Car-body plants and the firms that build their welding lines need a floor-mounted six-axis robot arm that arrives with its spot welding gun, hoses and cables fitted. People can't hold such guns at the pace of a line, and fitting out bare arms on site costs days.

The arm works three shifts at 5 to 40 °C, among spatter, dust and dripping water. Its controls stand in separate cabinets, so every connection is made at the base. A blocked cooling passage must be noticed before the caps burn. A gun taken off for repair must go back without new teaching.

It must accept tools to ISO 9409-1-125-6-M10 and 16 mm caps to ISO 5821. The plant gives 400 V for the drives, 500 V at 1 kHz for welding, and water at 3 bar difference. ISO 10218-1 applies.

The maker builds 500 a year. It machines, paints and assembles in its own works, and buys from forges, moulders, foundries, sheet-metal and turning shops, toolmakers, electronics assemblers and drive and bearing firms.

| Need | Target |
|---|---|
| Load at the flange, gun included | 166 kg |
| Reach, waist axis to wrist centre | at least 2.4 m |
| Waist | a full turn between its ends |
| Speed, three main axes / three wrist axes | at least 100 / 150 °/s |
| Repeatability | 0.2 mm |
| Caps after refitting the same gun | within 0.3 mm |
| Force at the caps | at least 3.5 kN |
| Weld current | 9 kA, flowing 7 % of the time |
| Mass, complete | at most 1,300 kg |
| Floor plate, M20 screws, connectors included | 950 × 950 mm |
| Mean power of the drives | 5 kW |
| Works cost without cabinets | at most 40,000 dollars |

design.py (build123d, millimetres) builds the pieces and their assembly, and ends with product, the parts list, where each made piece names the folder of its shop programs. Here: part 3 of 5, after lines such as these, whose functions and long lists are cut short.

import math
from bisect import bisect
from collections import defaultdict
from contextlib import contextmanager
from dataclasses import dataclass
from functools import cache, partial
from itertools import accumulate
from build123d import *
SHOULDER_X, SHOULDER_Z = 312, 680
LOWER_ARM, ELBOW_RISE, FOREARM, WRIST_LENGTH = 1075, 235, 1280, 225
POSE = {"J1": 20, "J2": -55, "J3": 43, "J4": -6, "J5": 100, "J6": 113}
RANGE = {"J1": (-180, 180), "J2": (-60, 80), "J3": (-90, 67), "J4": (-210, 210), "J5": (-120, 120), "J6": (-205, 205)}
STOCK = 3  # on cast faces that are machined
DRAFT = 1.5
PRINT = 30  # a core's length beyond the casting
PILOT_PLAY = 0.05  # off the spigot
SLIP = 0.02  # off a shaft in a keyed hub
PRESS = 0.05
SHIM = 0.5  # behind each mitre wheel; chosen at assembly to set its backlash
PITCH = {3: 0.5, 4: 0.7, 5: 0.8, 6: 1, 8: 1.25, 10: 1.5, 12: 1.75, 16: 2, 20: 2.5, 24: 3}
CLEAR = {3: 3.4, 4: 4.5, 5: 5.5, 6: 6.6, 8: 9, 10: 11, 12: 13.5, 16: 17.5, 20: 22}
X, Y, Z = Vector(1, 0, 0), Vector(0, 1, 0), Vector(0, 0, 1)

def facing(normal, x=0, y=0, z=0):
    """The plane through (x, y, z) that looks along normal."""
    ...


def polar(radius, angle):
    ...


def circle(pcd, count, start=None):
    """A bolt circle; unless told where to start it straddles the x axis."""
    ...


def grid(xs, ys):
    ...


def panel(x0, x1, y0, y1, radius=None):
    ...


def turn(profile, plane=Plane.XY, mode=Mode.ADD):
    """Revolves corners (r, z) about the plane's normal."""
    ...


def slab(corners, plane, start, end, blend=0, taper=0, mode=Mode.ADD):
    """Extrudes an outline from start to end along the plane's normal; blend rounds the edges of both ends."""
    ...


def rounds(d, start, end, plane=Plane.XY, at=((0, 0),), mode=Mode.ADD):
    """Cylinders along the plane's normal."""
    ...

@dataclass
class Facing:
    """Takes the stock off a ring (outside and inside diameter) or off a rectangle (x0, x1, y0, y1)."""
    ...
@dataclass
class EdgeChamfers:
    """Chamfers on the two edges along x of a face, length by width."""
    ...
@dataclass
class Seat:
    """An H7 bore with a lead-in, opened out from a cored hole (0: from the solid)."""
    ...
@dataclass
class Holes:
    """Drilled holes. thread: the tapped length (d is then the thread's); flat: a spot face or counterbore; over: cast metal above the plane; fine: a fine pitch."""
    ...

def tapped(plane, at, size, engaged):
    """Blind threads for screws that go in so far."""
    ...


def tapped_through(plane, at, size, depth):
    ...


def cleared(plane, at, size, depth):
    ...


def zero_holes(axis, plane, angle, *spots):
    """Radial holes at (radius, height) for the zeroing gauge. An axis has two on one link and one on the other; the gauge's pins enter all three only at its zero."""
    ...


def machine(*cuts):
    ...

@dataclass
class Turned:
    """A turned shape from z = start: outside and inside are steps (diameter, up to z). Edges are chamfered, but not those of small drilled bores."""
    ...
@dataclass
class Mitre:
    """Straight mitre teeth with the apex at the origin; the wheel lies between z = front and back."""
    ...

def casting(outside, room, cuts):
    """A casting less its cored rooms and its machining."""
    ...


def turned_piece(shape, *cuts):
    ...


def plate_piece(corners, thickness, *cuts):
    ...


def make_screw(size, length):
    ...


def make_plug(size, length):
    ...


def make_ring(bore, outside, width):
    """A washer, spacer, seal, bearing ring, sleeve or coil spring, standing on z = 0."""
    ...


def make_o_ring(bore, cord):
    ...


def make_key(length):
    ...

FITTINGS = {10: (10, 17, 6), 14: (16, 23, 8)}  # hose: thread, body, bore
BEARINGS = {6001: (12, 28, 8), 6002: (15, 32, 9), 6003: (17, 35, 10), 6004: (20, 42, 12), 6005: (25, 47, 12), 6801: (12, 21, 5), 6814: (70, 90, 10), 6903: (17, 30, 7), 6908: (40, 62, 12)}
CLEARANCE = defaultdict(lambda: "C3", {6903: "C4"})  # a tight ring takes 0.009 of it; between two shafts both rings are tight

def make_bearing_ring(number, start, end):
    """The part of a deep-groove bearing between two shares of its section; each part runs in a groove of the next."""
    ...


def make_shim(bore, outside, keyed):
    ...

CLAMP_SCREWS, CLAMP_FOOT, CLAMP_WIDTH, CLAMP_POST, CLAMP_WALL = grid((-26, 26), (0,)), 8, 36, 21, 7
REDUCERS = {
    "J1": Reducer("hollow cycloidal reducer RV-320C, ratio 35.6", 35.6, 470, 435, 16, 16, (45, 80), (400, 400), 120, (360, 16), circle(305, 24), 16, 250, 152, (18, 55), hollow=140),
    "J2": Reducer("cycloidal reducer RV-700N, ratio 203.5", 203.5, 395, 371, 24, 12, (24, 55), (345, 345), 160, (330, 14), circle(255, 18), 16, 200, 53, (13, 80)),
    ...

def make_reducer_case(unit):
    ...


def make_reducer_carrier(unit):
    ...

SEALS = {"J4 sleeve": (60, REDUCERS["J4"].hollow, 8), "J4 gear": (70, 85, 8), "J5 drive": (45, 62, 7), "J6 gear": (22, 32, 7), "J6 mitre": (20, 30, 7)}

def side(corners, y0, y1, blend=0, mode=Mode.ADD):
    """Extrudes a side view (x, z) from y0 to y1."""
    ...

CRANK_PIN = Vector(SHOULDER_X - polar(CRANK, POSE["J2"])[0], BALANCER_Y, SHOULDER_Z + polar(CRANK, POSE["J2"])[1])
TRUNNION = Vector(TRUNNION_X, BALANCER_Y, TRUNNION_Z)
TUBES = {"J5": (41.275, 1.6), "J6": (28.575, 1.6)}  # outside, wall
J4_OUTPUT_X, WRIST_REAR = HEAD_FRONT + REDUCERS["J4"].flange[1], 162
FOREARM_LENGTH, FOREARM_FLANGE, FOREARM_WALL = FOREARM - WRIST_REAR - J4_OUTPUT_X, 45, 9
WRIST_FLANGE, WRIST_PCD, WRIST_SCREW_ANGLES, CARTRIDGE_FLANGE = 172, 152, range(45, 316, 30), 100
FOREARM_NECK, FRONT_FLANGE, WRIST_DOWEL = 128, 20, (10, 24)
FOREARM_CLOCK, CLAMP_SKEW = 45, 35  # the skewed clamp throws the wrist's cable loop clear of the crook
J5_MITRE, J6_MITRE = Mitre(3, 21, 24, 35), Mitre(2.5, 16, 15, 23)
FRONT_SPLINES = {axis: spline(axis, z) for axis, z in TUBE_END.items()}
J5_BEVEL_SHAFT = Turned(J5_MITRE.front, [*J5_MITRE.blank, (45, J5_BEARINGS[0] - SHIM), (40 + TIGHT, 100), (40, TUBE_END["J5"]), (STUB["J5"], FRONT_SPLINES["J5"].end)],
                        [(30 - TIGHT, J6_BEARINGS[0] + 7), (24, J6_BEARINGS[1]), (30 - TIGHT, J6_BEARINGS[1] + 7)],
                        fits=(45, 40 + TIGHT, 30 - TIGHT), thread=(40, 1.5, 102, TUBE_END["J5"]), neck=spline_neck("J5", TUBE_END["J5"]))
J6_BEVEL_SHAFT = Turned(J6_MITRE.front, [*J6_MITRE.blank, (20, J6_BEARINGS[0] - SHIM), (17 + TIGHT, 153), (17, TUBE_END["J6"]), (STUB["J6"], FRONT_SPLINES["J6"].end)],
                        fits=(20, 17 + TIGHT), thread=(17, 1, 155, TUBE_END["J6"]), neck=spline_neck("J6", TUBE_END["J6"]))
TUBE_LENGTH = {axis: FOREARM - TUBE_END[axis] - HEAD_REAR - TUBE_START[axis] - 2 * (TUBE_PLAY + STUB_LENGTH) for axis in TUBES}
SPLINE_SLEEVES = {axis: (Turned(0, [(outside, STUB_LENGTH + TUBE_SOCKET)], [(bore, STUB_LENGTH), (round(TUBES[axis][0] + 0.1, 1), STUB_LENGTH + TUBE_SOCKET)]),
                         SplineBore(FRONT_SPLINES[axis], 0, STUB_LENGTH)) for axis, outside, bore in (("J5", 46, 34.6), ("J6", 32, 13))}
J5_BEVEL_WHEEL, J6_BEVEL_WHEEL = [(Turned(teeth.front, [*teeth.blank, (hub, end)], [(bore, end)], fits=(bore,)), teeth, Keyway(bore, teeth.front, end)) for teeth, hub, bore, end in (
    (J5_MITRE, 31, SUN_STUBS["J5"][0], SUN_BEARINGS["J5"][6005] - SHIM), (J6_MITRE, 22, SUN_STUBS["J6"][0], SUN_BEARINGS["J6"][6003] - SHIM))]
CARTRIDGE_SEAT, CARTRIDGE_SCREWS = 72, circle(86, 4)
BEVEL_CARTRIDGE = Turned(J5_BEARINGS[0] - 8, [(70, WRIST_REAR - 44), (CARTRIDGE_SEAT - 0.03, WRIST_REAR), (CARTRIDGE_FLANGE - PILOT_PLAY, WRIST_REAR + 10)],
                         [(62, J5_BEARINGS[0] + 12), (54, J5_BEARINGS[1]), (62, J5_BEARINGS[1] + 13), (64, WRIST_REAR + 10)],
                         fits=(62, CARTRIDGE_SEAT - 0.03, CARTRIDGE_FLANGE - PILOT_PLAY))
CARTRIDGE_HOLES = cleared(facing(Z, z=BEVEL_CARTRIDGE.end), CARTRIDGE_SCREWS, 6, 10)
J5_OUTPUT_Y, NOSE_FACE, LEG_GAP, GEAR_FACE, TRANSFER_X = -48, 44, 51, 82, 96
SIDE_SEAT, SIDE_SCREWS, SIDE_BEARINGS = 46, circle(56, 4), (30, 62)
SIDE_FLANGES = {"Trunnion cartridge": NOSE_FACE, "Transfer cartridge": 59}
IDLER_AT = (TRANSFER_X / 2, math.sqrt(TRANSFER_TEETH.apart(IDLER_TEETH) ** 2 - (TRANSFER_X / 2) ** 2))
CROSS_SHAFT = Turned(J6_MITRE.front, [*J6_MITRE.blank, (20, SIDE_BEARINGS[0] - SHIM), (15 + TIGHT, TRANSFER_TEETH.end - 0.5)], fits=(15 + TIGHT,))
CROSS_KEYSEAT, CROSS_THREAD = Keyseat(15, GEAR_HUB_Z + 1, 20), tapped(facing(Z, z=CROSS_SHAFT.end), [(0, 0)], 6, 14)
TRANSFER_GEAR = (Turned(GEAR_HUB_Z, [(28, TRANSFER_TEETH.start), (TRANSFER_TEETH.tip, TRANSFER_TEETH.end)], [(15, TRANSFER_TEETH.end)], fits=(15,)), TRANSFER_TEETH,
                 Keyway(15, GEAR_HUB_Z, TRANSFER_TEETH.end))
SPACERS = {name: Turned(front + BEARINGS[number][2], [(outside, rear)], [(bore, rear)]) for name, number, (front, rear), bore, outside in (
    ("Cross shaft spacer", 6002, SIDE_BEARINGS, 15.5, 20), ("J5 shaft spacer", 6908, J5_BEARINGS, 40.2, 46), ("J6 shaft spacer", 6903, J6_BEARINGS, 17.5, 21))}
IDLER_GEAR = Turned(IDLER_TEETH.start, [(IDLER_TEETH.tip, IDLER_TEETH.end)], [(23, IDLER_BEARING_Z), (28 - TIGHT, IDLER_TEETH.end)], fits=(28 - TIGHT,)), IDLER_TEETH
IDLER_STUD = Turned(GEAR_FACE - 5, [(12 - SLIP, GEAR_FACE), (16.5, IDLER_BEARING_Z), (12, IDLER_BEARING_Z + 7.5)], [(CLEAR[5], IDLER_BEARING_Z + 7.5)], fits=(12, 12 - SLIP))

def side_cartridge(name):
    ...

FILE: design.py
def drive_tube(axis):
    d, wall = TUBES[axis]
    return make_ring(d - 2 * wall, d, TUBE_LENGTH[axis])


def make_j5_drive_tube():
    return drive_tube("J5")


def make_j6_drive_tube():
    return drive_tube("J6")


def make_j5_spline_sleeve():
    return turned_piece(*SPLINE_SLEEVES["J5"])


def make_j6_spline_sleeve():
    return turned_piece(*SPLINE_SLEEVES["J6"])


def make_cross_shaft_spacer():
    return turned_piece(SPACERS["Cross shaft spacer"])


def make_j5_shaft_spacer():
    return turned_piece(SPACERS["J5 shaft spacer"])


def make_j6_shaft_spacer():
    return turned_piece(SPACERS["J6 shaft spacer"])


def make_j5_bevel_shaft():
    return turned_piece(J5_BEVEL_SHAFT, J5_MITRE, FRONT_SPLINES["J5"])


def make_j6_bevel_shaft():
    return turned_piece(J6_BEVEL_SHAFT, J6_MITRE, FRONT_SPLINES["J6"])


def make_j5_bevel_gear():
    return turned_piece(*J5_BEVEL_WHEEL)


def make_j6_bevel_gear():
    return turned_piece(*J6_BEVEL_WHEEL)


def make_cross_shaft():
    return turned_piece(CROSS_SHAFT, J6_MITRE, CROSS_KEYSEAT, CROSS_THREAD)


def make_transfer_gear():
    return turned_piece(*TRANSFER_GEAR)


def make_idler_gear():
    return turned_piece(*IDLER_GEAR)


def make_idler_stud():
    return turned_piece(IDLER_STUD)


def make_bevel_cartridge():
    return turned_piece(BEVEL_CARTRIDGE, CARTRIDGE_HOLES)


def make_trunnion_cartridge():
    return turned_piece(*side_cartridge("Trunnion cartridge"))


def make_transfer_cartridge():
    return turned_piece(*side_cartridge("Transfer cartridge"))


WRIST_FLANGE_THICK, GREASE_PORTS, GREASE_BOSS = 16, {"inlet": -1, "outlet": 1}, 18  # each gear room is filled from below, and run warm with its outlet open before that is plugged
WRIST_REAR_FACE, J5_OUTPUT_FACE, NOSE_PLANE = facing(-X, -WRIST_REAR), facing(-Y, y=J5_OUTPUT_Y), facing(Y, y=NOSE_FACE)
WRIST_CUTS = {
    "rear face": Facing(WRIST_REAR_FACE, (WRIST_FLANGE + 6, 60)),
    "cartridge seat": Seat(WRIST_REAR_FACE, CARTRIDGE_SEAT, 42, CARTRIDGE_SEAT - 2 * STOCK, through=True),
    "flange threads": tapped_through(WRIST_REAR_FACE, [polar(WRIST_PCD / 2, -FOREARM_CLOCK - angle) for angle in WRIST_SCREW_ANGLES], 10, WRIST_FLANGE_THICK),
    "dowel hole": Holes(WRIST_REAR_FACE, [polar(WRIST_PCD / 2, -FOREARM_CLOCK)], WRIST_DOWEL[0], WRIST_FLANGE_THICK, through=True, reamed=True),
    "cartridge threads": tapped(WRIST_REAR_FACE, CARTRIDGE_SCREWS, 6, 10),
    "J5 face": Facing(J5_OUTPUT_FACE, (130, 60)),
    "J5 register": Seat(J5_OUTPUT_FACE, REDUCERS["J5"].register, 9, REDUCERS["J5"].register - 2 * STOCK, through=True),
    "J5 threads": tapped(J5_OUTPUT_FACE, REDUCERS["J5"].output, 10, 14),
    "nose face": Facing(NOSE_PLANE, (104, 34), 4),
    "trunnion seat": Seat(NOSE_PLANE, SIDE_SEAT, 17, SIDE_SEAT - 2 * STOCK, through=True),
    "trunnion threads": tapped(NOSE_PLANE, SIDE_SCREWS, 5, 10),
    **{f"grease {name}": Holes(facing(Z * s, 0, 8, 51 * s), [(0, 0)], 8, 25, 12) for name, s in GREASE_PORTS.items()},
    **zero_holes("J5", facing(Y), 270, (47, 32)),
}


@cache
def wrist_outside():
    with BuildPart() as body:
        rear, front = -WRIST_REAR - STOCK, WRIST_FLANGE_THICK - WRIST_REAR
        turn([(0, rear), (WRIST_FLANGE / 2, rear), (WRIST_FLANGE / 2, front, 2), (49, front, 5), (45.5, 0), (0, 0)], facing(X))
        turn([(0, J5_OUTPUT_Y - STOCK), (62, J5_OUTPUT_Y - STOCK), (61, -22, 6), (49, -13, 6), (47, NOSE_FACE + STOCK), (0, NOSE_FACE + STOCK)], facing(Y))
        for name in GREASE_PORTS:
            rounds(GREASE_BOSS, -10, 0, WRIST_CUTS[f"grease {name}"].plane)
    return body.part


@cache
def wrist_room():
    with BuildPart() as room:
        seat = CARTRIDGE_SEAT / 2
        turn([(0, -WRIST_REAR - PRINT), (seat - STOCK, -WRIST_REAR - PRINT), (seat - STOCK, 36 - WRIST_REAR), (seat + 1.5, 41 - WRIST_REAR), (seat + 1.5, -29), (27, -18), (0, -18)], facing(X))
        turn([(0, J5_OUTPUT_Y - PRINT), (34, J5_OUTPUT_Y - PRINT), (34, -42), (38, -39), (38, -20), (28, -8), (28, 26), (20, 29), (20, NOSE_FACE + PRINT), (0, NOSE_FACE + PRINT)], facing(Y))
    return room.part


def make_wrist_body():
    return casting(wrist_outside(), wrist_room(), WRIST_CUTS)


FLANGE_THICK = 23
J6_OUTPUT_X = WRIST_LENGTH - FLANGE_THICK
J5_FACE = facing(-Y, y=J5_OUTPUT_Y - REDUCERS["J5"].flange[0])
J6_FACE, GEAR_PLANE = facing(X, J6_OUTPUT_X - REDUCERS["J6"].flange[1]), facing(Y, y=GEAR_FACE)
TRANSFER_PLANE = facing(Y, TRANSFER_X, SIDE_FLANGES["Transfer cartridge"])
LEG = [(-66, -66, 60), (144, -62, 30), (144, 62, 30), (-66, 66, 60)]
GEAR_COVER_SCREWS = [(-56, 0), (-8, 56), (-8, -56), (60, -55), (120, -52), (112, 54)]
SUPPORT_DEPTH, J5_SEAL = BEARINGS[6814][2] + 0.1, (70, 85, 8)
BENDING_CUTS = {
    "J5 face": Facing(J5_FACE, (196, 144)),
    "J5 pilot": Seat(J5_FACE, REDUCERS["J5"].spigots[0], 19, 126),
    "J5 threads": tapped(J5_FACE, [p for p in REDUCERS["J5"].holes if p[0] > 60], 8, 12),
    "J5 through threads": tapped_through(J5_FACE, [p for p in REDUCERS["J5"].holes if p[0] <= 60], 8, 26),
    "gear face": Facing(GEAR_PLANE, (-70, 148, -70, 70)),
    "support bearing seat": Seat(GEAR_PLANE, BEARINGS[6814][1], SUPPORT_DEPTH, J5_SEAL[1] - 2 * STOCK),
    "seal seat": Seat(GEAR_PLANE.offset(-SUPPORT_DEPTH), J5_SEAL[1], J5_SEAL[2] + 1, J5_SEAL[1] - 2 * STOCK),
    "transfer recess": Seat(facing(Y, TRANSFER_X, GEAR_FACE), 71, GEAR_FACE - SIDE_FLANGES["Transfer cartridge"], SIDE_SEAT - 2 * STOCK),
    "transfer seat": Seat(TRANSFER_PLANE, SIDE_SEAT, 48, SIDE_SEAT - 2 * STOCK),
    "transfer threads": tapped(TRANSFER_PLANE, SIDE_SCREWS, 5, 10),
    "idler seat": Seat(facing(Y, IDLER_AT[0], GEAR_FACE, -IDLER_AT[1]), 12, 6),
    "idler thread": tapped(GEAR_PLANE.offset(-6), [IDLER_AT], 5, 10),
    "cover threads": tapped(GEAR_PLANE, GEAR_COVER_SCREWS, 5, 10),
    "J6 face": Facing(J6_FACE, (166, 100)),
    "J6 pilot": Seat(J6_FACE, REDUCERS["J6"].spigots[1], 13, 108),
    "J6 threads": tapped(J6_FACE, REDUCERS["J6"].holes, 6, 10),
    **{f"grease {name}": Holes(facing(Z * s, 114, 0, 76 * s), [(0, 0)], 8, 47, 12) for name, s in GREASE_PORTS.items()},
    **zero_holes("J5 and J6", facing(Y), 270, (64, 60), (94, -70)),
}


@cache
def bending_outside():
    with BuildPart() as housing:
        ring, face = REDUCERS["J5"].outside / 2, STOCK - J5_FACE.origin.Y
        turn([(0, LEG_GAP), (72, LEG_GAP, 10), (ring, LEG_GAP + 6, 4), (ring, face), (0, face)], facing(-Y))
        side([(66, -10, 8), (92, -50, 20), (140, -50, 8), (140, 50, 8), (92, 50, 20), (66, 10, 8)], -77, 76, blend=6)
        barrel, face = REDUCERS["J6"].outside / 2, J6_FACE.origin.X + STOCK
        turn([(0, 94), (46, 94), (barrel, 127, 8), (barrel, face), (0, face)], facing(X))
        side(LEG, LEG_GAP, GEAR_FACE + STOCK, blend=2.5)
        for name in GREASE_PORTS:
            rounds(GREASE_BOSS, -24, 0, BENDING_CUTS[f"grease {name}"].plane)
    return housing.part


@cache
def bending_room():
    with BuildPart() as room:
        bore = J5_SEAL[1] / 2 - STOCK
        turn([(0, J5_FACE.origin.Y - PRINT), (75, J5_FACE.origin.Y - PRINT), (75, -64), (63.5, -64), (63.5, -45), (bore, -30), (bore, GEAR_FACE + PRINT), (0, GEAR_FACE + PRINT)], facing(Y))
        turn([(0, 80), (16, 80), (30, 98, 8), (32, 118, 8), (54, 132), (54, J6_FACE.origin.X + PRINT), (0, J6_FACE.origin.X + PRINT)], facing(X))
        rounds(SIDE_SEAT - 2 * STOCK, 0, GEAR_FACE + PRINT, facing(Y, TRANSFER_X))
    return room.part


def make_bending_housing():
    return casting(bending_outside(), bending_room(), BENDING_CUTS)


GEAR_COVER_FLANGE, GREASE_FACES, GUIDE_FACE = 6, (facing(Z, 48, -24, 36), facing(Z, 20, 24, 36)), facing(Z, -24, 0, 36)
WRIST_CLAMP = facing(Z, TRANSFER_X, 0, 40)  # keeps the dress pack at the side of the wrist, out of its crook
GEAR_COVER_CUTS = {
    "joint face": Facing(facing(-Z), (-70, 148, -70, 70)),
    "screw holes": cleared(facing(-Z), [(x, -y) for x, y in GEAR_COVER_SCREWS], 5, GEAR_COVER_FLANGE),
    **{f"grease {name}": tapped_through(plane, [(0, 0)], 8, 11) for name, plane in zip(GREASE_PORTS, GREASE_FACES)},
    "guide thread": tapped_through(GUIDE_FACE, [(0, 0)], 10, 11),
    "clamp threads": tapped_through(WRIST_CLAMP, CLAMP_SCREWS, 6, 15),
}


@cache
def gear_cover_outside():
    with BuildPart() as cover:
        slab(LEG, Plane.XY, -STOCK, GEAR_COVER_FLANGE, taper=DRAFT)
        slab([(-46, -46, 42), (142, -46, 42), (142, 39, 40), (48, 63, 36), (-46, 39, 40)], Plane.XY, GEAR_COVER_FLANGE, 30, taper=2 * DRAFT)
        fillet(cover.faces().sort_by(Axis.Z)[-1].edges(), 7)
        for plane in (*GREASE_FACES, GUIDE_FACE):
            turn([(0, -7), (12, -7), (11, 0), (0, 0)], plane)
        for place in GEAR_COVER_CUTS["clamp threads"].places():
            turn([(0, -11), (9, -11), (8, 0), (0, 0)], Plane(place))
    return cover.part


@cache
def gear_cover_room():
    with BuildPart() as room:
        inside = [(-40.5, -40.5, 37), (136.5, -40.5, 37), (136.5, 34.5, 35), (48, 57.5, 30), (-40.5, 34.5, 35)]
        slab(inside, Plane.XY, -STOCK, 25, taper=2 * DRAFT)
        fillet(room.faces().sort_by(Axis.Z)[-1].edges(), 3)
        slab([(x, -y, r) for x, y, r in inside][::-1], facing(-Z), STOCK, PRINT, taper=2 * DRAFT)
    return room.part


def make_gear_cover():
    return casting(gear_cover_outside(), gear_cover_room(), GEAR_COVER_CUTS)


KNOB, KNOB_SEAT = 20, 12
GUIDE_BAR = Turned(-50, [(8 + PRESS, KNOB_SEAT - 50.5), (14, 0), (10, 11)], thread=(10, 1.5, 3.15, 11))


def make_guide_bar():
    return turned_piece(GUIDE_BAR)


def make_knob():
    """DIN 319 L."""
    with BuildPart() as knob:
        with Locations((0, 0, 0.4 * KNOB)):
            Sphere(KNOB / 2)
        split(bisect_by=Plane.XY)
        rounds(8, 0, KNOB_SEAT, mode=Mode.SUBTRACT)
    return knob.part


J5_COVER_FLOOR = 25
J5_COVER = Turned(0, [(REDUCERS["J5"].outside, 8), (157, 154, 24), (154, 124, 36)],
                  [(REDUCERS["J5"].spigots[1], 13), (141, 139, 20), (139, 128, J5_COVER_FLOOR), (BEARINGS[6801][1], J5_COVER_FLOOR + BEARINGS[6801][2]), (6.8, 36)],
                  fits=(REDUCERS["J5"].spigots[1], BEARINGS[6801][1]))
J5_COVER_CUTS = [cleared(facing(-Z), REDUCERS["J5"].holes, 8, 8), tapped_through(facing(Z, z=J5_COVER.end), [(-40, 0), (40, 0)], 8, J5_COVER.end - J5_COVER_FLOOR),
                 tapped_through(facing(Z, z=J5_COVER.end), [(0, 0)], 8, 6)]
# ISO 9409-1-125-6-M10
FLANGE_PCD, FLANGE_RECESS = 125, 80
TOOL_FLANGE = Turned(0, [(144, 4), (160, FLANGE_THICK)], [(REDUCERS["J6"].register, FLANGE_THICK - 8), (FLANGE_RECESS, FLANGE_THICK)], fits=(REDUCERS["J6"].register, FLANGE_RECESS))
TOOL_FACE, TOOL_SCREWS, TOOL_DOWEL = facing(Z, z=FLANGE_THICK), circle(FLANGE_PCD, 6), [(FLANGE_PCD / 2, 0)]
TOOL_FLANGE_CUTS = [Holes(TOOL_FACE, REDUCERS["J6"].output, 14, 10, flat=True), cleared(TOOL_FACE, REDUCERS["J6"].output, 8, FLANGE_THICK),
                    tapped_through(TOOL_FACE, TOOL_SCREWS, 10, FLANGE_THICK), Holes(TOOL_FACE, TOOL_DOWEL, 10, 11, reamed=True)]
FLANGE_ZERO = zero_holes("J6", Plane.XY, 270, (80, 13.5))


def make_j5_cover():
    return turned_piece(J5_COVER, *J5_COVER_CUTS)


def make_tool_flange():
    return turned_piece(TOOL_FLANGE, *TOOL_FLANGE_CUTS, *FLANGE_ZERO.values())


# ================================================================ gun (origin on the tool flange, z toward the wrist, x from the moving to the fixed arm)
GUN_WIDTH, GUN_BAR, SIDE_THICK = 152.4, 25.4, 15.88
GUN_SIDE = GUN_WIDTH / 2 + SIDE_THICK
PIVOT, LEVER_PIN, ACTUATOR_AT = (-140, -262), (-235, -130), (-65, -110)  # (x, z)
GUN_RANGE = (-6, 14)  # cap on cap, wide open; the arm itself does the equalising
ACTUATOR_STROKE = (-45, 24)  # the caps meet at 15; the rest bends the arms and follows the caps' wear
LAMINATE = 3  # insulates the gun from the tool flange, and the fixed pole from the gun's frame
BED_TOP, BUS_THICK, RETURN_THICK = -270, 12.7, 15.875
BED_BOTTOM, BED_MIDDLE, BRACKET_MIDDLE = BED_TOP - GUN_BAR, BED_TOP - GUN_BAR / 2, -LAMINATE - GUN_BAR / 2
BRACKET_XS, BRACKET_DOWEL_XS, BED_XS, BED_DOWEL_XS = (-58, -25, 25, 58), (-41.5, 41.5), (-50, -17, 17, 50), (-33.5, 33.5)
TRANSFORMER_SCREWS, BOX_SCREWS, MANIFOLD_SCREWS = grid((-35, 95), (-195, -245)), grid((-82, 8), (-45, -160)), grid((58,), (-97, -113))
HOLDER_SCREWS = grid((-42, 42), (-20, 20))
SLEEVE_HOLE, SLEEVE_LIP, WASHER, DOWEL_BUSH = 13, 2, (10.5, 20, 2), (10.03, 14, 14)  # each screw that crosses a laminate has a flanged sleeve under its washer
POST_XS, POST_YS, FIXED_TOP, RETURN_TOP = (98, 122), (10, -60), BED_BOTTOM - LAMINATE, -308  # the transformer's secondary
GUN_CLAMP = Plane((-40, GUN_SIDE, -62), x_dir=(-polar(1, 75)[0], 0, -polar(1, 75)[1]), z_dir=Y)

def edges(length, width, z, xs, dowels):
    """The two milled edges of a spacer between the side plates."""
    cuts = {}
    for k, s in enumerate((1, -1), 1):
        plane = facing(Y * s, 0, s * width / 2, z)
        cuts |= {f"edge {k}": Facing(plane, (-length / 2 - 3, length / 2 + 3, -GUN_BAR / 2, GUN_BAR / 2), 1), f"edge threads {k}": tapped(plane, grid(xs, (0,)), 10, 19)}
        cuts[f"dowel holes {k}"] = Holes(plane, grid(dowels, (0,)), 8, 14, reamed=True)
    return cuts


# The bracket stays on the wrist while its gun is off, and the whole gun slides over its chamfers with 0.4 of play. Four pull dowels set the caps within 0.15;
# eight screws then draw the plates home, for which 0.4 kN a side is enough
GUN_BRACKET_LENGTH, GUN_BRACKET_WIDTH, GUN_BED_LENGTH, BRACKET_COUNTERBORE = 146.05, GUN_WIDTH - 0.4, 127, 6
BRACKET_TOP, BRACKET_BOTTOM = facing(Z, z=-LAMINATE), facing(-Z, z=-LAMINATE - GUN_BAR)
HOSE_CLAMP = facing(X, GUN_BRACKET_LENGTH / 2, 0, -14)
GUN_BRACKET_CUTS = {
    "ring seat": Seat(BRACKET_TOP, FLANGE_RECESS, 8),
    "sleeve holes": Holes(BRACKET_TOP, TOOL_SCREWS, SLEEVE_HOLE, GUN_BAR, through=True),
    "bush seat": Seat(facing(Z, *TOOL_DOWEL[0], -LAMINATE), DOWEL_BUSH[1], DOWEL_BUSH[2]),
    "counterbores": Holes(BRACKET_BOTTOM, TOOL_SCREWS, 21, BRACKET_COUNTERBORE, flat=True),
    "clamp threads": tapped(HOSE_CLAMP, CLAMP_SCREWS, 6, 8),
    **edges(GUN_BRACKET_LENGTH, GUN_BRACKET_WIDTH, BRACKET_MIDDLE, BRACKET_XS, BRACKET_DOWEL_XS),
    "lead-ins": EdgeChamfers(BRACKET_BOTTOM, GUN_BRACKET_LENGTH, GUN_BRACKET_WIDTH, 2),
}
GUN_BED_CUTS = {"holder threads": tapped_through(facing(-Z, z=BED_BOTTOM), HOLDER_SCREWS, 10, GUN_BAR), **edges(GUN_BED_LENGTH, GUN_WIDTH, BED_MIDDLE, BED_XS, BED_DOWEL_XS)}
CENTRING_RING = Turned(-LAMINATE - 8, [(FLANGE_RECESS - PILOT_PLAY, 7.8)], [(64, 7.8)], fits=(FLANGE_RECESS - PILOT_PLAY,))
SIDE_PLATE = [(-95, -LAMINATE, 10), (-95, -205, 25), (-178, -226, 28), (-178, BED_BOTTOM - 2, 28), (70, BED_BOTTOM - 2, 10), (120, -268, 10), (120, -172, 10), (80, -150, 20), (80, -LAMINATE, 10)]
PIVOT_SCREWS = circle(42, 3, 90)
SIDE_FACE = facing(Z, z=SIDE_THICK)
SIDE_PLATE_CUTS = {
    "screw holes": cleared(SIDE_FACE, grid(BRACKET_XS, (BRACKET_MIDDLE,)) + grid(BED_XS, (BED_MIDDLE,)) + TRANSFORMER_SCREWS, 10, SIDE_THICK),
    "dowel holes": Holes(SIDE_FACE, grid(BED_DOWEL_XS, (BED_MIDDLE,)) + grid(BRACKET_DOWEL_XS, (BRACKET_MIDDLE,)), 8, SIDE_THICK, through=True, reamed=True),
    "pivot threads": tapped_through(facing(Z, *PIVOT, SIDE_THICK), PIVOT_SCREWS, 6, SIDE_THICK),
    "pivot hole": Holes(SIDE_FACE, [PIVOT], 25, SIDE_THICK, through=True, reamed=True),
    "trunnion hole": Holes(SIDE_FACE, [ACTUATOR_AT], 24, SIDE_THICK, through=True, reamed=True),
    "fitting threads": tapped_through(SIDE_FACE, BOX_SCREWS + MANIFOLD_SCREWS + [tuple(GUN_CLAMP.from_local_coords(p))[::2] for p in CLAMP_SCREWS], 6, SIDE_THICK),
}


def make_gun_bracket():
    with BuildPart() as bracket:
        slab(panel(-GUN_BRACKET_LENGTH / 2, GUN_BRACKET_LENGTH / 2, -GUN_BRACKET_WIDTH / 2, GUN_BRACKET_WIDTH / 2), BRACKET_TOP, -GUN_BAR, 0)
        machine(*GUN_BRACKET_CUTS.values())
    return bracket.part


def make_gun_bed():
    with BuildPart() as bed:
        slab(panel(-GUN_BED_LENGTH / 2, GUN_BED_LENGTH / 2, -GUN_WIDTH / 2, GUN_WIDTH / 2), Plane.XY, BED_BOTTOM, BED_TOP)
        machine(*GUN_BED_CUTS.values())
    return bed.part


def make_centring_ring():
    return turned_piece(CENTRING_RING)


LAMINATE_FACE = facing(Z, z=LAMINATE)


def make_flange_insulator():
    holes = [Holes(LAMINATE_FACE, at, d + 0.5, LAMINATE, through=True) for at, d in (([(0, 0)], FLANGE_RECESS), (TOOL_SCREWS, SLEEVE_HOLE), (TOOL_DOWEL, 10))]
    return plate_piece(panel(-72.5, 72.5, -75.5, 75.5, 10), LAMINATE, *holes)


def make_pole_insulator():
    return plate_piece(panel(-63, 67, -38, 38, 4), LAMINATE, Holes(LAMINATE_FACE, HOLDER_SCREWS, SLEEVE_HOLE + 0.5, LAMINATE, through=True))


def make_gun_side_plate():
    return plate_piece(SIDE_PLATE, SIDE_THICK, *SIDE_PLATE_CUTS.values())


ARM_SPIGOT, SOCKET_DEPTH, SLIT = 40, 54, 6
LEVER_HALF, LEVER_HUB, FORK = 22, 70, 22
SHANK_REACH, CAP_LENGTH = 35, 20
# With the gun shut, the arms are parallel and the caps meet flat, on one axis
FIXED_SOCKET = Plane((0, 0, -373), x_dir=Y, z_dir=-Z)
SHUT_SOCKET = Plane(FIXED_SOCKET.origin - X * 2 * (SHANK_REACH + CAP_LENGTH), x_dir=-X, z_dir=-Z)
MOVING_SOCKET = Plane(Pos(PIVOT[0], 0, PIVOT[1]) * Rot(0, -GUN_RANGE[0], 0) * Pos(-PIVOT[0], 0, -PIVOT[1]) * SHUT_SOCKET.location)
SHUNT_TOP, SHUNT_XS = RETURN_TOP - RETURN_THICK, (-178, -158, -22, -2)


def socket_cuts(mouth):
    """The slit clamp that holds an electrode arm."""
    flank = Plane(mouth.from_local_coords((0, 20, 0)), x_dir=mouth.x_dir, z_dir=mouth.y_dir)
    screws = [(38, 11), (38, 33)]
    return {"socket face": Facing(mouth, (110, 0)), "socket": Seat(mouth, ARM_SPIGOT, SOCKET_DEPTH, ARM_SPIGOT - 2 * STOCK), "clamp holes": cleared(flank, screws, 8, 20 - SLIT / 2),
            "clamp threads": tapped_through(flank.offset(-20 - SLIT / 2), screws, 8, 20 - SLIT / 2)}


def socket_body(mouth, height):
    turn([(0, STOCK), (32, STOCK), (34, -height), (0, -height)], mouth)
    slab(panel(0, 50, -20, 20, 5), mouth, -44, STOCK)


def socket_core(mouth):
    rounds(ARM_SPIGOT - 2 * STOCK, STOCK - SOCKET_DEPTH, PRINT, mouth)
    slab(panel(8, 50 + PRINT, -SLIT / 2, SLIT / 2), mouth, -46, PRINT)


HUB_FACES = [facing(Y * s, PIVOT[0], s * LEVER_HUB, PIVOT[1]) for s in (1, -1)]
SHUNT_PAD = Plane((0, 0, SHUNT_TOP), x_dir=Y, z_dir=-Z)
LEVER_CUTS = {
    **{f"hub face {k + 1}": Facing(plane, (66, 0)) for k, plane in enumerate(HUB_FACES)},
    **{f"bush seat {k + 1}": Seat(plane, 32, 30, 27) for k, plane in enumerate(HUB_FACES)},
    "pin hole": Holes(facing(Y, LEVER_PIN[0], LEVER_HALF, LEVER_PIN[1]), [(0, 0)], 16, 2 * LEVER_HALF, through=True, reamed=True),
    **socket_cuts(MOVING_SOCKET),
    "shunt face": Facing(SHUNT_PAD, (-92, -38, -194, -142)),
    "shunt threads": tapped(SHUNT_PAD, [(POST_YS[1], x) for x in SHUNT_XS[:2]], 8, 12),
}
HOLDER_FACE, HOLDER_FLANGE = facing(Z, z=FIXED_TOP - BUS_THICK), 15
HOLDER_CUTS = {"top face": Facing(HOLDER_FACE, (-58, 58, -36, 36)), "sleeve holes": Holes(HOLDER_FACE, HOLDER_SCREWS, SLEEVE_HOLE, HOLDER_FLANGE, through=True), **socket_cuts(FIXED_SOCKET)}


@cache
def lever_outside():
    with BuildPart() as lever:
        side([(-254, -110, 18), (-251, -198, 40), (-176, -290, 40), (-142, -330, 8), (-96, -330, 8), (-101, -240, 30), (-196, -190, 30), (-214, -110, 18)], -LEVER_HALF, LEVER_HALF, blend=4)
        turn([(0, -LEVER_HUB - STOCK), (29, -LEVER_HUB - STOCK), (31, 0), (29, LEVER_HUB + STOCK), (0, LEVER_HUB + STOCK)], facing(Y, PIVOT[0], 0, PIVOT[1]))
        socket_body(MOVING_SOCKET, 66)
        side([(-188, SHUNT_TOP), (-148, SHUNT_TOP), (-140, -270), (-160, -262), (-188, -290, 10)], -69, -16)
        side(panel(-188, -148, SHUNT_TOP - STOCK, -310), -80, -16)
    return lever.part


@cache
def lever_room():
    with BuildPart() as room:
        side([(-280, -90), (-280, -165), (-180, -165), (-180, -90)], -FORK / 2, FORK / 2)
        rounds(27, -LEVER_HUB - PRINT, LEVER_HUB + PRINT, facing(Y, PIVOT[0], 0, PIVOT[1]))
        socket_core(MOVING_SOCKET)
    return room.part


def make_gun_lever():
    return casting(lever_outside(), lever_room(), LEVER_CUTS)


@cache
def holder_outside():
    with BuildPart() as holder:
        slab(panel(-54, 54, -32, 32, 10), HOLDER_FACE, -HOLDER_FLANGE, STOCK)
        socket_body(FIXED_SOCKET, 48)
    return holder.part


@cache
def holder_room():
    with BuildPart() as room:
        socket_core(FIXED_SOCKET)
    return room.part


def make_arm_holder():
    return casting(holder_outside(), holder_room(), HOLDER_CUTS)


# 1200 N m on the lever give 4.2 kN at the caps: 40 MPa in the lever's neck, 115 in the arms, and 195 in the shanks, whose CuCrZr yields at 350
# Water enters by the upper port, runs down the cooling tube into the cap, and leaves round the tube by the lower port
TAPER = 1 / 10
SHANK, SHANK_BORE, SHANK_BEND, SHANK_DROP = 20, 8, 26, 30
SHANK_GAUGE, SHANK_TAPER = 19, 40  # ISO 1089 B 20, the long taper for a load off the axis
CAP, CAP_GAUGE, CAP_TAPER, CAP_HOLLOW = 16, 12, 8, 9.5  # ISO 5821
COOLING_TUBE, FERRULE = (4.76, 0.4), 7  # outside and wall; its ferrule is as long as it is wide
TUBE_SEAT, ARM_NOSE = -16, -135
ELECTRODE_ARM = Turned(ARM_NOSE, [(30, ARM_SPIGOT - 0.03, -84), (ARM_SPIGOT - 0.03, SOCKET_DEPTH - 1)],
                       [(SHANK_GAUGE, SHANK_GAUGE - TAPER * (SHANK_TAPER + 3), ARM_NOSE + SHANK_TAPER + 3), (12, TUBE_SEAT - FERRULE), (FERRULE, TUBE_SEAT), (8.5, SOCKET_DEPTH - 1)], fits=(ARM_SPIGOT - 0.03,))
ARM_PORT_FACE = Plane((18, 0, 0), x_dir=Z, z_dir=X)
ARM_PORTS = [(-11, 0), (-41, 0)]
LOCK_SCREW_Z = 20  # from the arm's end; it keeps the shank from turning
LOCK_SCREW_TIP = facing(Y, 0, (SHANK_GAUGE - TAPER * (LOCK_SCREW_Z - 3.4)) / 2, ARM_NOSE + LOCK_SCREW_Z)
ELECTRODE_ARM_CUTS = [Holes(ARM_PORT_FACE.offset(2), ARM_PORTS, 18, 2, flat=True), Holes(ARM_PORT_FACE, ARM_PORTS, 10, 16, 9, over=2), Holes(facing(Z, z=ELECTRODE_ARM.end), [(0, 0)], 10, 16, 12),
                      tapped_through(LOCK_SCREW_TIP.offset(9), [(0, 0)], 8, 10)]


def make_electrode_arm():
    return turned_piece(ELECTRODE_ARM, *ELECTRODE_ARM_CUTS)


def make_cooling_tube():
    """As it lies in the shank, ending in the cap; the water presses its ferrule onto the seat in the arm."""
    (d, wall), top = COOLING_TUBE, TUBE_SEAT - FERRULE - ARM_NOSE
    with BuildPart() as tube:
        with BuildLine(Plane.XZ) as path:
            FilletPolyline((0, top), (0, -SHANK_DROP), (SHANK_REACH + CAP_TAPER - 0.5, -SHANK_DROP), radius=SHANK_BEND)
        with BuildSketch(Plane.XY.offset(top)):
            Circle(d / 2)
            Circle(d / 2 - wall, mode=Mode.SUBTRACT)
        sweep(path=path.line)
        bore, ferrule = d / 2 - wall, (FERRULE + PRESS) / 2
        turn([(bore, top), (ferrule, top), (ferrule, top + FERRULE), (4.1, top + FERRULE), (4.1, top + FERRULE + 0.8), (bore, top + FERRULE + 0.8)])
    return tube.part


CAP_SEAT = facing(X, SHANK_REACH, 0, -SHANK_DROP)


def make_electrode_shank():
    """Origin in the gauge plane of its taper."""
    seat, tip, neck = SHANK_GAUGE + SLIP, CAP_GAUGE + SLIP, SHANK_BEND - SHANK_REACH
    with BuildPart() as shank:
        with BuildSketch(Plane.XY.offset(SHANK_BEND - SHANK_DROP)):
            Circle(SHANK / 2)
            Circle(SHANK_BORE / 2, mode=Mode.SUBTRACT)
        revolve(axis=Axis((SHANK_BEND, 0, SHANK_BEND - SHANK_DROP), -Y), revolution_arc=90)
        turn([(SHANK_BORE / 2, SHANK_BEND - SHANK_DROP), (SHANK / 2, SHANK_BEND - SHANK_DROP), (seat / 2, 0), ((seat - TAPER * SHANK_TAPER) / 2, SHANK_TAPER), (SHANK_BORE / 2, SHANK_TAPER)])
        turn([(SHANK_BORE / 2, neck), (SHANK / 2, neck), (CAP / 2, -2), (tip / 2 + TAPER, -2), ((tip - TAPER * CAP_TAPER) / 2, CAP_TAPER), (SHANK_BORE / 2, CAP_TAPER)], CAP_SEAT)
    return shank.part


def make_electrode_cap():
    """A domed female cap with a 6 mm face."""
    with BuildPart() as cap:
        turn([(CAP_GAUGE / 2, 0), (CAP / 2, 0), (CAP / 2, CAP_LENGTH, 5), (0, CAP_LENGTH), (0, CAP_HOLLOW + 2), ((CAP_GAUGE - TAPER * CAP_HOLLOW) / 2, CAP_HOLLOW)])
    return cap.part


# The pivot pin hangs on the near plate by its flange and floats in the far one, so that nothing draws the plates onto the lever
PIVOT_PIN = Turned(-2 * GUN_SIDE, [(25 - 0.04, 0), (56, 8)], fits=(25 - 0.04,))
CLEVIS_PIN = Turned(-0.3 - 2 * LEVER_HALF, [(16 - 0.04, 0), (24, 5)], fits=(16 - 0.04,))
PIVOT_PIN_HOLES, CLEVIS_PIN_THREAD = cleared(facing(Z, z=PIVOT_PIN.end), PIVOT_SCREWS, 6, PIVOT_PIN.end), tapped(facing(-Z, z=CLEVIS_PIN.start), [(0, 0)], 6, 14)
FIXED_BUS = (-54, 136, -31.75, 31.75)
RETURN_BUS = (-36, 136, POST_YS[1] - 19.05, POST_YS[1] + 19.05)
FIXED_BUS_CUTS = [cleared(facing(Z, z=BUS_THICK), grid(POST_XS, POST_YS[:1]), 10, BUS_THICK), Holes(facing(Z, z=BUS_THICK), HOLDER_SCREWS, SLEEVE_HOLE, BUS_THICK, through=True)]
RETURN_BUS_CUTS = [cleared(facing(Z, z=RETURN_THICK), grid(POST_XS, POST_YS[1:]), 10, RETURN_THICK),
                   tapped_through(facing(Z, z=RETURN_THICK), grid(SHUNT_XS[2:], POST_YS[1:]), 8, RETURN_THICK)]
# The water has one way: flow switch, fixed cap, moving cap, transformer. 3 bar drive 4.6 l/min through it, where caps and transformer need 4, and each cap warms it by 3 K.
# Whatever chokes it stops the flow at the switch, which is set to 4 l/min.
MANIFOLD_BAR, MANIFOLD_LENGTH, MANIFOLD_AT = 31.75, 150, (52, -105)
MANIFOLD_CUTS = {  # x across, y up, z away from the side plate; supply below, return above
    **{f"gallery {k + 1}": Holes(facing(Y * s, 0, s * MANIFOLD_LENGTH / 2, MANIFOLD_BAR / 2), [(0, 0)], 10, 54, 11) for k, s in enumerate((1, -1))},
    "inlets": Holes(facing(Z, z=MANIFOLD_BAR), [(0, -41), (0, 41)], 16, 13, 9.5, fine=1.5),
    "outlets": Holes(facing(X, MANIFOLD_BAR / 2, 0, MANIFOLD_BAR / 2), [(y, 0) for y in (-55, 27)], 10, 15, 9.5),
    "screw holes": cleared(facing(Z, z=MANIFOLD_BAR), [(x - MANIFOLD_AT[0], z - MANIFOLD_AT[1]) for x, z in MANIFOLD_SCREWS], 6, MANIFOLD_BAR),
}


def make_pivot_pin():
    return turned_piece(PIVOT_PIN, PIVOT_PIN_HOLES)


def make_clevis_pin():
    return turned_piece(CLEVIS_PIN, CLEVIS_PIN_THREAD)


def make_fixed_bus_bar():
    return plate_piece(panel(*FIXED_BUS), BUS_THICK, *FIXED_BUS_CUTS)


def make_return_bus_bar():
    return plate_piece(panel(*RETURN_BUS), RETURN_THICK, *RETURN_BUS_CUTS)


def make_water_manifold():
    return plate_piece(panel(-MANIFOLD_BAR / 2, MANIFOLD_BAR / 2, -MANIFOLD_LENGTH / 2, MANIFOLD_LENGTH / 2), MANIFOLD_BAR, *MANIFOLD_CUTS.values())


SHUNT_WIDTH, SHUNT_THICK, SHUNT_LEAVES, SHUNT_LEAF = 40, 19, 22, 0.75


def make_shunt():
    """Copper leaves, pressed solid at both ends."""
    z = SHUNT_TOP - SHUNT_THICK / 2
    with BuildLine() as middle:
        FilletPolyline((-160, z), (-132, z), (-112, z - 36), (-68, z - 36), (-48, z), (-20, z), radius=26)
    with BuildPart() as shunt:
        with BuildSketch(Plane.XZ.offset(-POST_YS[1])):
            for pair in range(SHUNT_LEAVES // 2):
                across = SHUNT_THICK - 2 * pair * (SHUNT_THICK - SHUNT_LEAF) / (SHUNT_LEAVES - 1)
                trace(middle.line, across)
                trace(middle.line, across - 2 * SHUNT_LEAF, mode=Mode.SUBTRACT)
            with Locations((sum(SHUNT_XS[:2]) / 2, z), (sum(SHUNT_XS[2:]) / 2, z)):
                Rectangle(SHUNT_WIDTH, SHUNT_THICK)
        extrude(amount=SHUNT_WIDTH / 2, both=True)
        rounds(CLEAR[8], SHUNT_TOP - SHUNT_THICK, SHUNT_TOP, at=grid(SHUNT_XS, POST_YS[1:]), mode=Mode.SUBTRACT)
    return shunt.part


TRANSFORMER = (-60, 170, -268, -162)  # x0, x1, z0, z1
TRANSFORMER_REAR = facing(X, TRANSFORMER[1], 0, -215)
TRANSFORMER_PORTS, TRANSFORMER_SOCKET, THERMOSTAT_SOCKET = [(-52, -22), (-52, 22)], (35, 0), (-15, -30)


def make_transformer():
    with BuildPart() as transformer:
        side(panel(*TRANSFORMER, 6), -GUN_WIDTH / 2, GUN_WIDTH / 2)
        for y, z in zip(POST_YS, (FIXED_TOP, RETURN_TOP)):
            slab(panel(85, 135, y - 15, y + 15, 3), Plane.XY, z, TRANSFORMER[2])
            rounds(10, z, z + 20, at=grid(POST_XS, (y,)), mode=Mode.SUBTRACT)
        for start in (-GUN_WIDTH / 2, GUN_WIDTH / 2 - 22):
            rounds(10, start, start + 22, Plane.XZ, TRANSFORMER_SCREWS, Mode.SUBTRACT)
        rounds(40, 0, 18, TRANSFORMER_REAR, [TRANSFORMER_SOCKET])
        rounds(12, 0, 10, TRANSFORMER_REAR, [THERMOSTAT_SOCKET])
        rounds(10, -30, 0, TRANSFORMER_REAR, TRANSFORMER_PORTS, Mode.SUBTRACT)
        slab(panel(-56, -48, -22, 22), TRANSFORMER_REAR, -30, -22, mode=Mode.SUBTRACT)
    return transformer.part


ACTUATOR_REAR, ACTUATOR_SOCKETS = -215, ((-20, 0), (20, 0))


def make_actuator_body():
    """Origin between the trunnions, z toward the lever."""
    with BuildPart() as body:
        slab(panel(-42, 42, -42, 42, 14), Plane.XY, ACTUATOR_REAR, 25)
        rounds(56, 25, 40)
        rounds(36, -74, 74, facing(Y))
        rounds(20 - PILOT_PLAY, -90, 90, facing(Y))
        for d, spot in zip((23, 12), ACTUATOR_SOCKETS):
            rounds(d, ACTUATOR_REAR - 12, ACTUATOR_REAR, at=[spot])
        rounds(28.1, -90, 40, mode=Mode.SUBTRACT)
    return body.part


def make_actuator_rod():
    """Origin in its insulated eye."""
    with BuildPart() as rod:
        rounds(34, 0.3 - FORK / 2, FORK / 2 - 0.3, facing(Y))
        turn([(0, -215), (14, -215), (14, -52), (9, -48), (9, -12), (0, -12)])
        rounds(16, -FORK, FORK, facing(Y), mode=Mode.SUBTRACT)
    return rod.part


BOX_HEIGHT, BOX_SOCKETS = 46, ((-55, -182, 26), (-18, -182, 26))
FLOW_SWITCH, FLOW_Y, FLOW_SLANT, FLOW_WAYS = (-66, -14), -38, 35, {"supply": 42, "return": 70}  # on top of the box; its ways stand off the side plate
FLOW_PORTS = {f"{label} {end}": Plane((x, FLOW_Y, z), x_dir=Z, z_dir=(*polar(1, angle), 0))
              for label, z in FLOW_WAYS.items() for end, x, angle in zip(("loop", "feed"), FLOW_SWITCH, (180 - FLOW_SLANT, 0))}


def make_terminal_box():
    with BuildPart() as box:
        slab(panel(-92, 18, -170, -35, 6), Plane.XY, 0, 4)
        slab([(-92, -151, 4), (-73, -151), (-73, -172, 4), (-1, -172, 4), (-1, -151), (18, -151, 4), (18, -54, 4), (-92, -54, 4)], Plane.XY, 4, BOX_HEIGHT)
        for x, y, z in BOX_SOCKETS:
            rounds(12, 0, 11, facing(Y, x, y, z))
        rounds(CLEAR[6], 0, 4, at=BOX_SCREWS, mode=Mode.SUBTRACT)
        (loop, feed), (u, v) = FLOW_SWITCH, polar(14, 90 - FLOW_SLANT)
        slab([(loop - u, -56), (feed, -56), (feed, FLOW_Y + v), (loop + u, FLOW_Y + v), (loop - u, FLOW_Y - v)], Plane.XY, 4, FLOW_WAYS["return"] + 14)
        for port in FLOW_PORTS.values():
            rounds(FITTINGS[14][0], -9, 0, port, mode=Mode.SUBTRACT)
        rounds(FITTINGS[14][2], loop + 5, feed, Plane.YZ, grid((FLOW_Y - 2,), FLOW_WAYS.values()), Mode.SUBTRACT)
    return box.part


# ================================================================ parts list
WHITE, BLACK, TEAL, BLUE, BROWN = "#e4e1d6 paint", "#1b1b1d paint", "#17505a paint", "#22507f paint", "#4a2c1a plastic"
IRON, GEAR_STEEL, ALLOY_STEEL, C45, MILD, ALUMINIUM = "ductile iron", "case-hardening steel 16MnCr5", "alloy steel 42CrMo4", "steel C45", "mild steel S235", "aluminium 6061-T6"
S355, BRONZE, PHENOLIC = "structural steel S355", "phosphor bronze", "phenolic laminate"
PIECES, MAKERS = {}, {}


def made(material, finish, *names, like=None):
    for name in names:
        folder = (like or name).lower().replace(" ", "_")
        PIECES[name], MAKERS[name] = {"folder": folder, "material": material, "finish": finish}, globals()["make_" + folder]


def bought(name, what, maker, *sizes, **words):
    PIECES[name], MAKERS[name] = {"bought": what, **words}, partial(maker, *sizes)
    return name


def threads(d, plane, at, depth, male=False, pitch=None):
    return [{"male": male, "d": d, "pitch": pitch or PITCH[d], "from": list(plane.from_local_coords((x, y, 0))), "to": list(plane.from_local_coords((x, y, -depth)))} for x, y in at]


made(IRON, WHITE, "Base", "Turret", "Lower arm", "Elbow housing", "Forearm", "Wrist body", "Bending housing")
made("aluminium A356", BLACK, "Gear cover")
made(ALUMINIUM, WHITE, "J5 cover")
made(GEAR_STEEL, "steel", "J1 centre gear", "J1 pinion", "J4 pinion", "J5 pinion", "J6 pinion", "J4 input gear", "J5 input gear", "J6 input gear",
     "J5 bevel shaft", "J6 bevel shaft", "J5 bevel gear", "J6 bevel gear", "Cross shaft", "Transfer gear", "Idler gear", "Trunnion pin")
made(ALLOY_STEEL, "steel", "Tool flange", "Crank pin", "Pivot pin", "Clevis pin", "Idler stud")
made(ALLOY_STEEL, "blackened steel", "Stop pin", "Stop stud", "Stop lever")
made(C45, "steel", "Input cartridge", "Bevel cartridge", "Trunnion cartridge", "Transfer cartridge", "Bearing cap", "Cable tube", *SPACERS)
made(C45, WHITE, "Guide bar")
made(S355, "steel", "J5 drive tube", "J6 drive tube", "J5 spline sleeve", "J6 spline sleeve")
made(MILD, "blackened steel", "Stop buffer", "Elbow stop buffer")
made(S355, WHITE, "Balancer head")
made(MILD, WHITE, "Shoulder cover", "Elbow cover", "Connector plate", "Cable tray", "Splash guard", "Hatch", "Base floor")
made(MILD, BLACK, "Front hatch", like="Hatch")
made(MILD, BLACK, "Elbow bracket")
made("FR4", "green", "Battery board")
made(ALUMINIUM, TEAL, "Gun bracket", "Gun bed", "Gun side plate")
made(PHENOLIC, BROWN, "Flange insulator", "Pole insulator", "Centring ring")
made(BRONZE, "bronze", "Gun lever")
made(BRONZE, BLUE, "Arm holder")
made(BRONZE, "copper", "Electrode arm")
made("brass C360", "brass", "Water manifold")
made("copper", "copper", "Fixed bus bar", "Return bus bar")


BASE = Rot(0, 0, -90)
TURRET = BASE * Rot(0, 0, POSE["J1"])
SHOULDER = TURRET * Pos(SHOULDER_X, 0, SHOULDER_Z) * Rot(0, POSE["J2"], 0)
ARM = SHOULDER * Plane((0, 0, 0), x_dir=Z, z_dir=Y).location
ELBOW = SHOULDER * Pos(0, 0, LOWER_ARM) * Rot(0, POSE["J3"], 0)
WRIST = ELBOW * Pos(FOREARM, 0, ELBOW_RISE) * Rot(POSE["J4"], 0, 0)
HAND = WRIST * Rot(0, POSE["J5"], 0)
FLANGE = HAND * Pos(WRIST_LENGTH, 0, 0) * Rot(POSE["J6"], 0, 0)
GUN = FLANGE * Plane((0, 0, 0), x_dir=-Y, z_dir=-X).location
BALANCER = TURRET * Plane(TRUNNION, x_dir=Y, z_dir=CRANK_PIN - TRUNNION).location
FLIP = Rot(180, 0, 0)


def on(frame, plane):
    return frame * plane.location


def point(frame, x=0, y=0, z=0):
    return [round(v, 3) for v in (frame * Pos(x, y, z)).position]


def way(frame, direction=Z):
    return [round(v, 7) for v in (frame * Pos(direction)).position - frame.position]


FOREARM_PLACE = on(WRIST, facing(X, -WRIST_REAR - FOREARM_LENGTH)) * Rot(0, 0, FOREARM_CLOCK)

# ================================================================ assembly, step by step
# The faces of motors, reducers, cartridges, hubs and gear covers that close a grease room are put together with liquid gasket
PLACES, BODIES = defaultdict(list), defaultdict(list, base=[])
STEPS, JOINS, JOINTS, COUPLES, STOPS, BENDS, NAMED = [[]], [], [], [], [], [], {}


def fit(piece, body, places, come=Z, travel=120, with_last=False, **words):
    """Places copies of a piece and adds their step: they come from that direction of their own frame."""
    several = isinstance(places, list)
    places = places if several else [places]
    names = [f"{piece}-{len(PLACES[piece]) + k + 1}" for k in range(len(places))]
    PLACES[piece] += places
    BODIES[body] += names
    if with_last:
        STEPS[-1][-1]["put"] += names
    else:
        STEPS[-1].append({"put": list(names), **(words or {"from": way(places[0], come), "travel": travel})})
    return names if several else names[0]


@contextmanager
def aside(name, come, travel):
    """What is fitted in the block is built on the bench and then brought in as one."""
    STEPS.append([])
    yield
    steps = STEPS.pop()
    STEPS[0].append({"group": name, "steps": steps})
    STEPS[-1].append({"put": ["@" + name], "from": come, "travel": travel})


def screws(size, length, body, frame, at=((0, 0),), above=0, locked=False, **words):
    piece = bought(f"Screw M{size}x{length}" + ", thread lock" * locked, f"ISO4762 M{size}x{length}", make_screw, size, length, finish="blackened steel")
    return fit(piece, body, [frame * Pos(x, y, above) for x, y in at], travel=length + 3, **words)


END_WASHERS = {5: (15, 2.5), 6: (22, 2), 8: (30, 3), 12: (44, 4)}


def end_screw(size, length, body, frame, heavy=False):
    """A large washer and a screw that hold a hub on its shaft; a heavy washer is twice as thick."""
    outside, thick = END_WASHERS[size][0], END_WASHERS[size][1] * (1 + heavy)
    fit(bought(f"End washer M{size}" + ", heavy" * heavy, f"large washer {CLEAR[size]} x {outside} x {thick}", make_ring, CLEAR[size], outside, thick, material="steel"), body, frame, travel=25)
    piece = bought(f"End screw M{size}x{length}, thread lock", f"ISO4762 M{size}x{length}", make_screw, size, length, finish="blackened steel")
    fit(piece, body, frame * Pos(0, 0, thick), travel=length + 3)


def plugs(body, frame, holes, name="Grease plug"):
    return fit(bought(f"{name}, thread sealant", f"ISO4026 M{holes.d}x{holes.d - 2}", make_plug, holes.d, holes.d - 2), body, [frame * p for p in holes.places()], travel=15)


def bearing(number, inner_body, outer_body, place, come=Z, travel=60, cage_body=None, reducer_of=None):
    bore, outside, width = BEARINGS[number]
    name, what = (f"{reducer_of} reducer bearing {number}", REDUCERS[reducer_of].name) if reducer_of else (f"Bearing {number}", f"ball bearing {number}-2RS {CLEARANCE[number]}, {bore} x {outside} x {width}")
    inner = fit(bought(f"{name} inner ring", what, make_bearing_ring, number, 0, 0.32, material="steel"), inner_body, place, come, travel, with_last=bool(reducer_of))
    outer = fit(bought(f"{name} outer ring", what, make_bearing_ring, number, 0.55 if cage_body else 0.32, 1, material="steel"), outer_body, place, with_last=True)
    if cage_body:
        fit(bought(f"{name} cage", what, make_bearing_ring, number, 0.32, 0.55, material="steel"), cage_body, place, with_last=True)
    return inner, outer


def shim(bore, outside, body, place, come=Z, travel=20, keyed=False):
    """Lies under z = 0 of its place."""
    what = f"shim ring {bore} x {outside} x {SHIM}{' with keyway' * keyed}, from a set in steps of 0.05"
    fit(bought(f"Shim {bore}", what, make_shim, bore, outside, keyed, material="steel"), body, place * Pos(0, 0, -SHIM), come, travel)


def pressed(*pairs, kind="press"):
    JOINS.extend([a, b, kind] for a, b in pairs)


def shaft_seal(label, housing, body, place, come=-Z):
    piece = bought(f"{label} seal", "radial shaft seal {} x {} x {}".format(*SEALS[label]), make_ring, *SEALS[label], material="rubber NBR", finish="black rubber")
    pressed((fit(piece, body, place, come, 40), housing))


def key(seat, body, shaft):
    piece = bought(f"Key 5x5x{seat.length}", f"parallel key DIN 6885 A 5 x 5 x {seat.length}", make_key, seat.length, material="steel")
    return fit(piece, body, on(shaft, seat.plane.offset(-seat.depth)), path=[way(shaft, X * (seat.depth + 0.1)), way(shaft, Z * 30)])


def hinge(name, parent, child, frame, axis=Z, **words):
    JOINTS.append({"name": name, "type": "hinge", "on": parent, "moves": child, "at": point(frame), "axis": way(frame, axis), **words})


def main_axis(name, parent, child, frame, axis):
    hinge(name, parent, child, frame, axis, range=[end - POSE[name] for end in RANGE[name]])


def couple(follower, driver, ratio, between, **words):
    COUPLES.append({"follows": follower, "drive": driver, "ratio": ratio, "between": list(between), **words})


def meshed(place, gear, other_place, other):
    """Turns place about its z until gear meshes with other; gives that place and its turns for one turn of other."""
    mine, theirs = Plane(place), Plane(other_place)
    if isinstance(gear, Mitre):
        pitch_point = mine.origin + (mine.z_dir + theirs.z_dir) * gear.module * gear.teeth / 2
    else:
        pitch_point = mine.origin + (theirs.origin - mine.origin) * gear.teeth / (gear.teeth + other.teeth)
    sense = math.copysign(1, mine.z_dir.cross(pitch_point - mine.origin).dot(theirs.z_dir.cross(pitch_point - theirs.origin)))
    here, there = [math.degrees(math.atan2(p.Y, p.X)) for p in (mine.to_local_coords(pitch_point), theirs.to_local_coords(pitch_point))]
    pitch = 360 / gear.teeth
    return place * Rot(0, 0, (here - (sense * there * other.teeth / 360 + 0.5) * pitch) % pitch), sense * other.teeth / gear.teeth


def reducer(axis, case_body, carrier_body, case_place, carrier_place, come=Z, travel=250):
    unit = REDUCERS[axis]
    bore, outside, width, seats = unit.race
    taps = {} if unit.sunk else {"threads": threads(unit.output_screw, Plane.XY, unit.output, 1.8 * unit.output_screw)}
    case = fit(bought(f"{axis} reducer case", unit.name, make_reducer_case, unit, material="steel", finish=BLACK if axis == "J4" else WHITE, grams=1000 * unit.kg[0]), case_body, case_place, come, travel)
    carrier = fit(bought(f"{axis} reducer carrier", unit.name, make_reducer_carrier, unit, material="steel", finish=BLACK if axis == "J5" else WHITE, grams=1000 * unit.kg[1], **taps),
                  carrier_body, carrier_place, with_last=True)
    fit(bought(f"{axis} main bearing", unit.name, make_ring, bore, outside, width, material="steel", finish="steel"),
        case_body, [case_place * Pos(0, 0, z) for z in seats], with_last=True)
    fit(bought(f"{axis} oil seal", unit.name, make_ring, bore + 6, outside, 7, material="rubber NBR", finish="black rubber"), case_body, case_place * Pos(0, 0, -unit.nose[1] - 9), with_last=True)
    fit(bought(f"{axis} O-ring", unit.name, make_o_ring, unit.o_ring[0], 2, material="rubber NBR", finish="black rubber"), case_body, case_place * Pos(0, 0, unit.o_ring[1]), with_last=True)
    return case, carrier
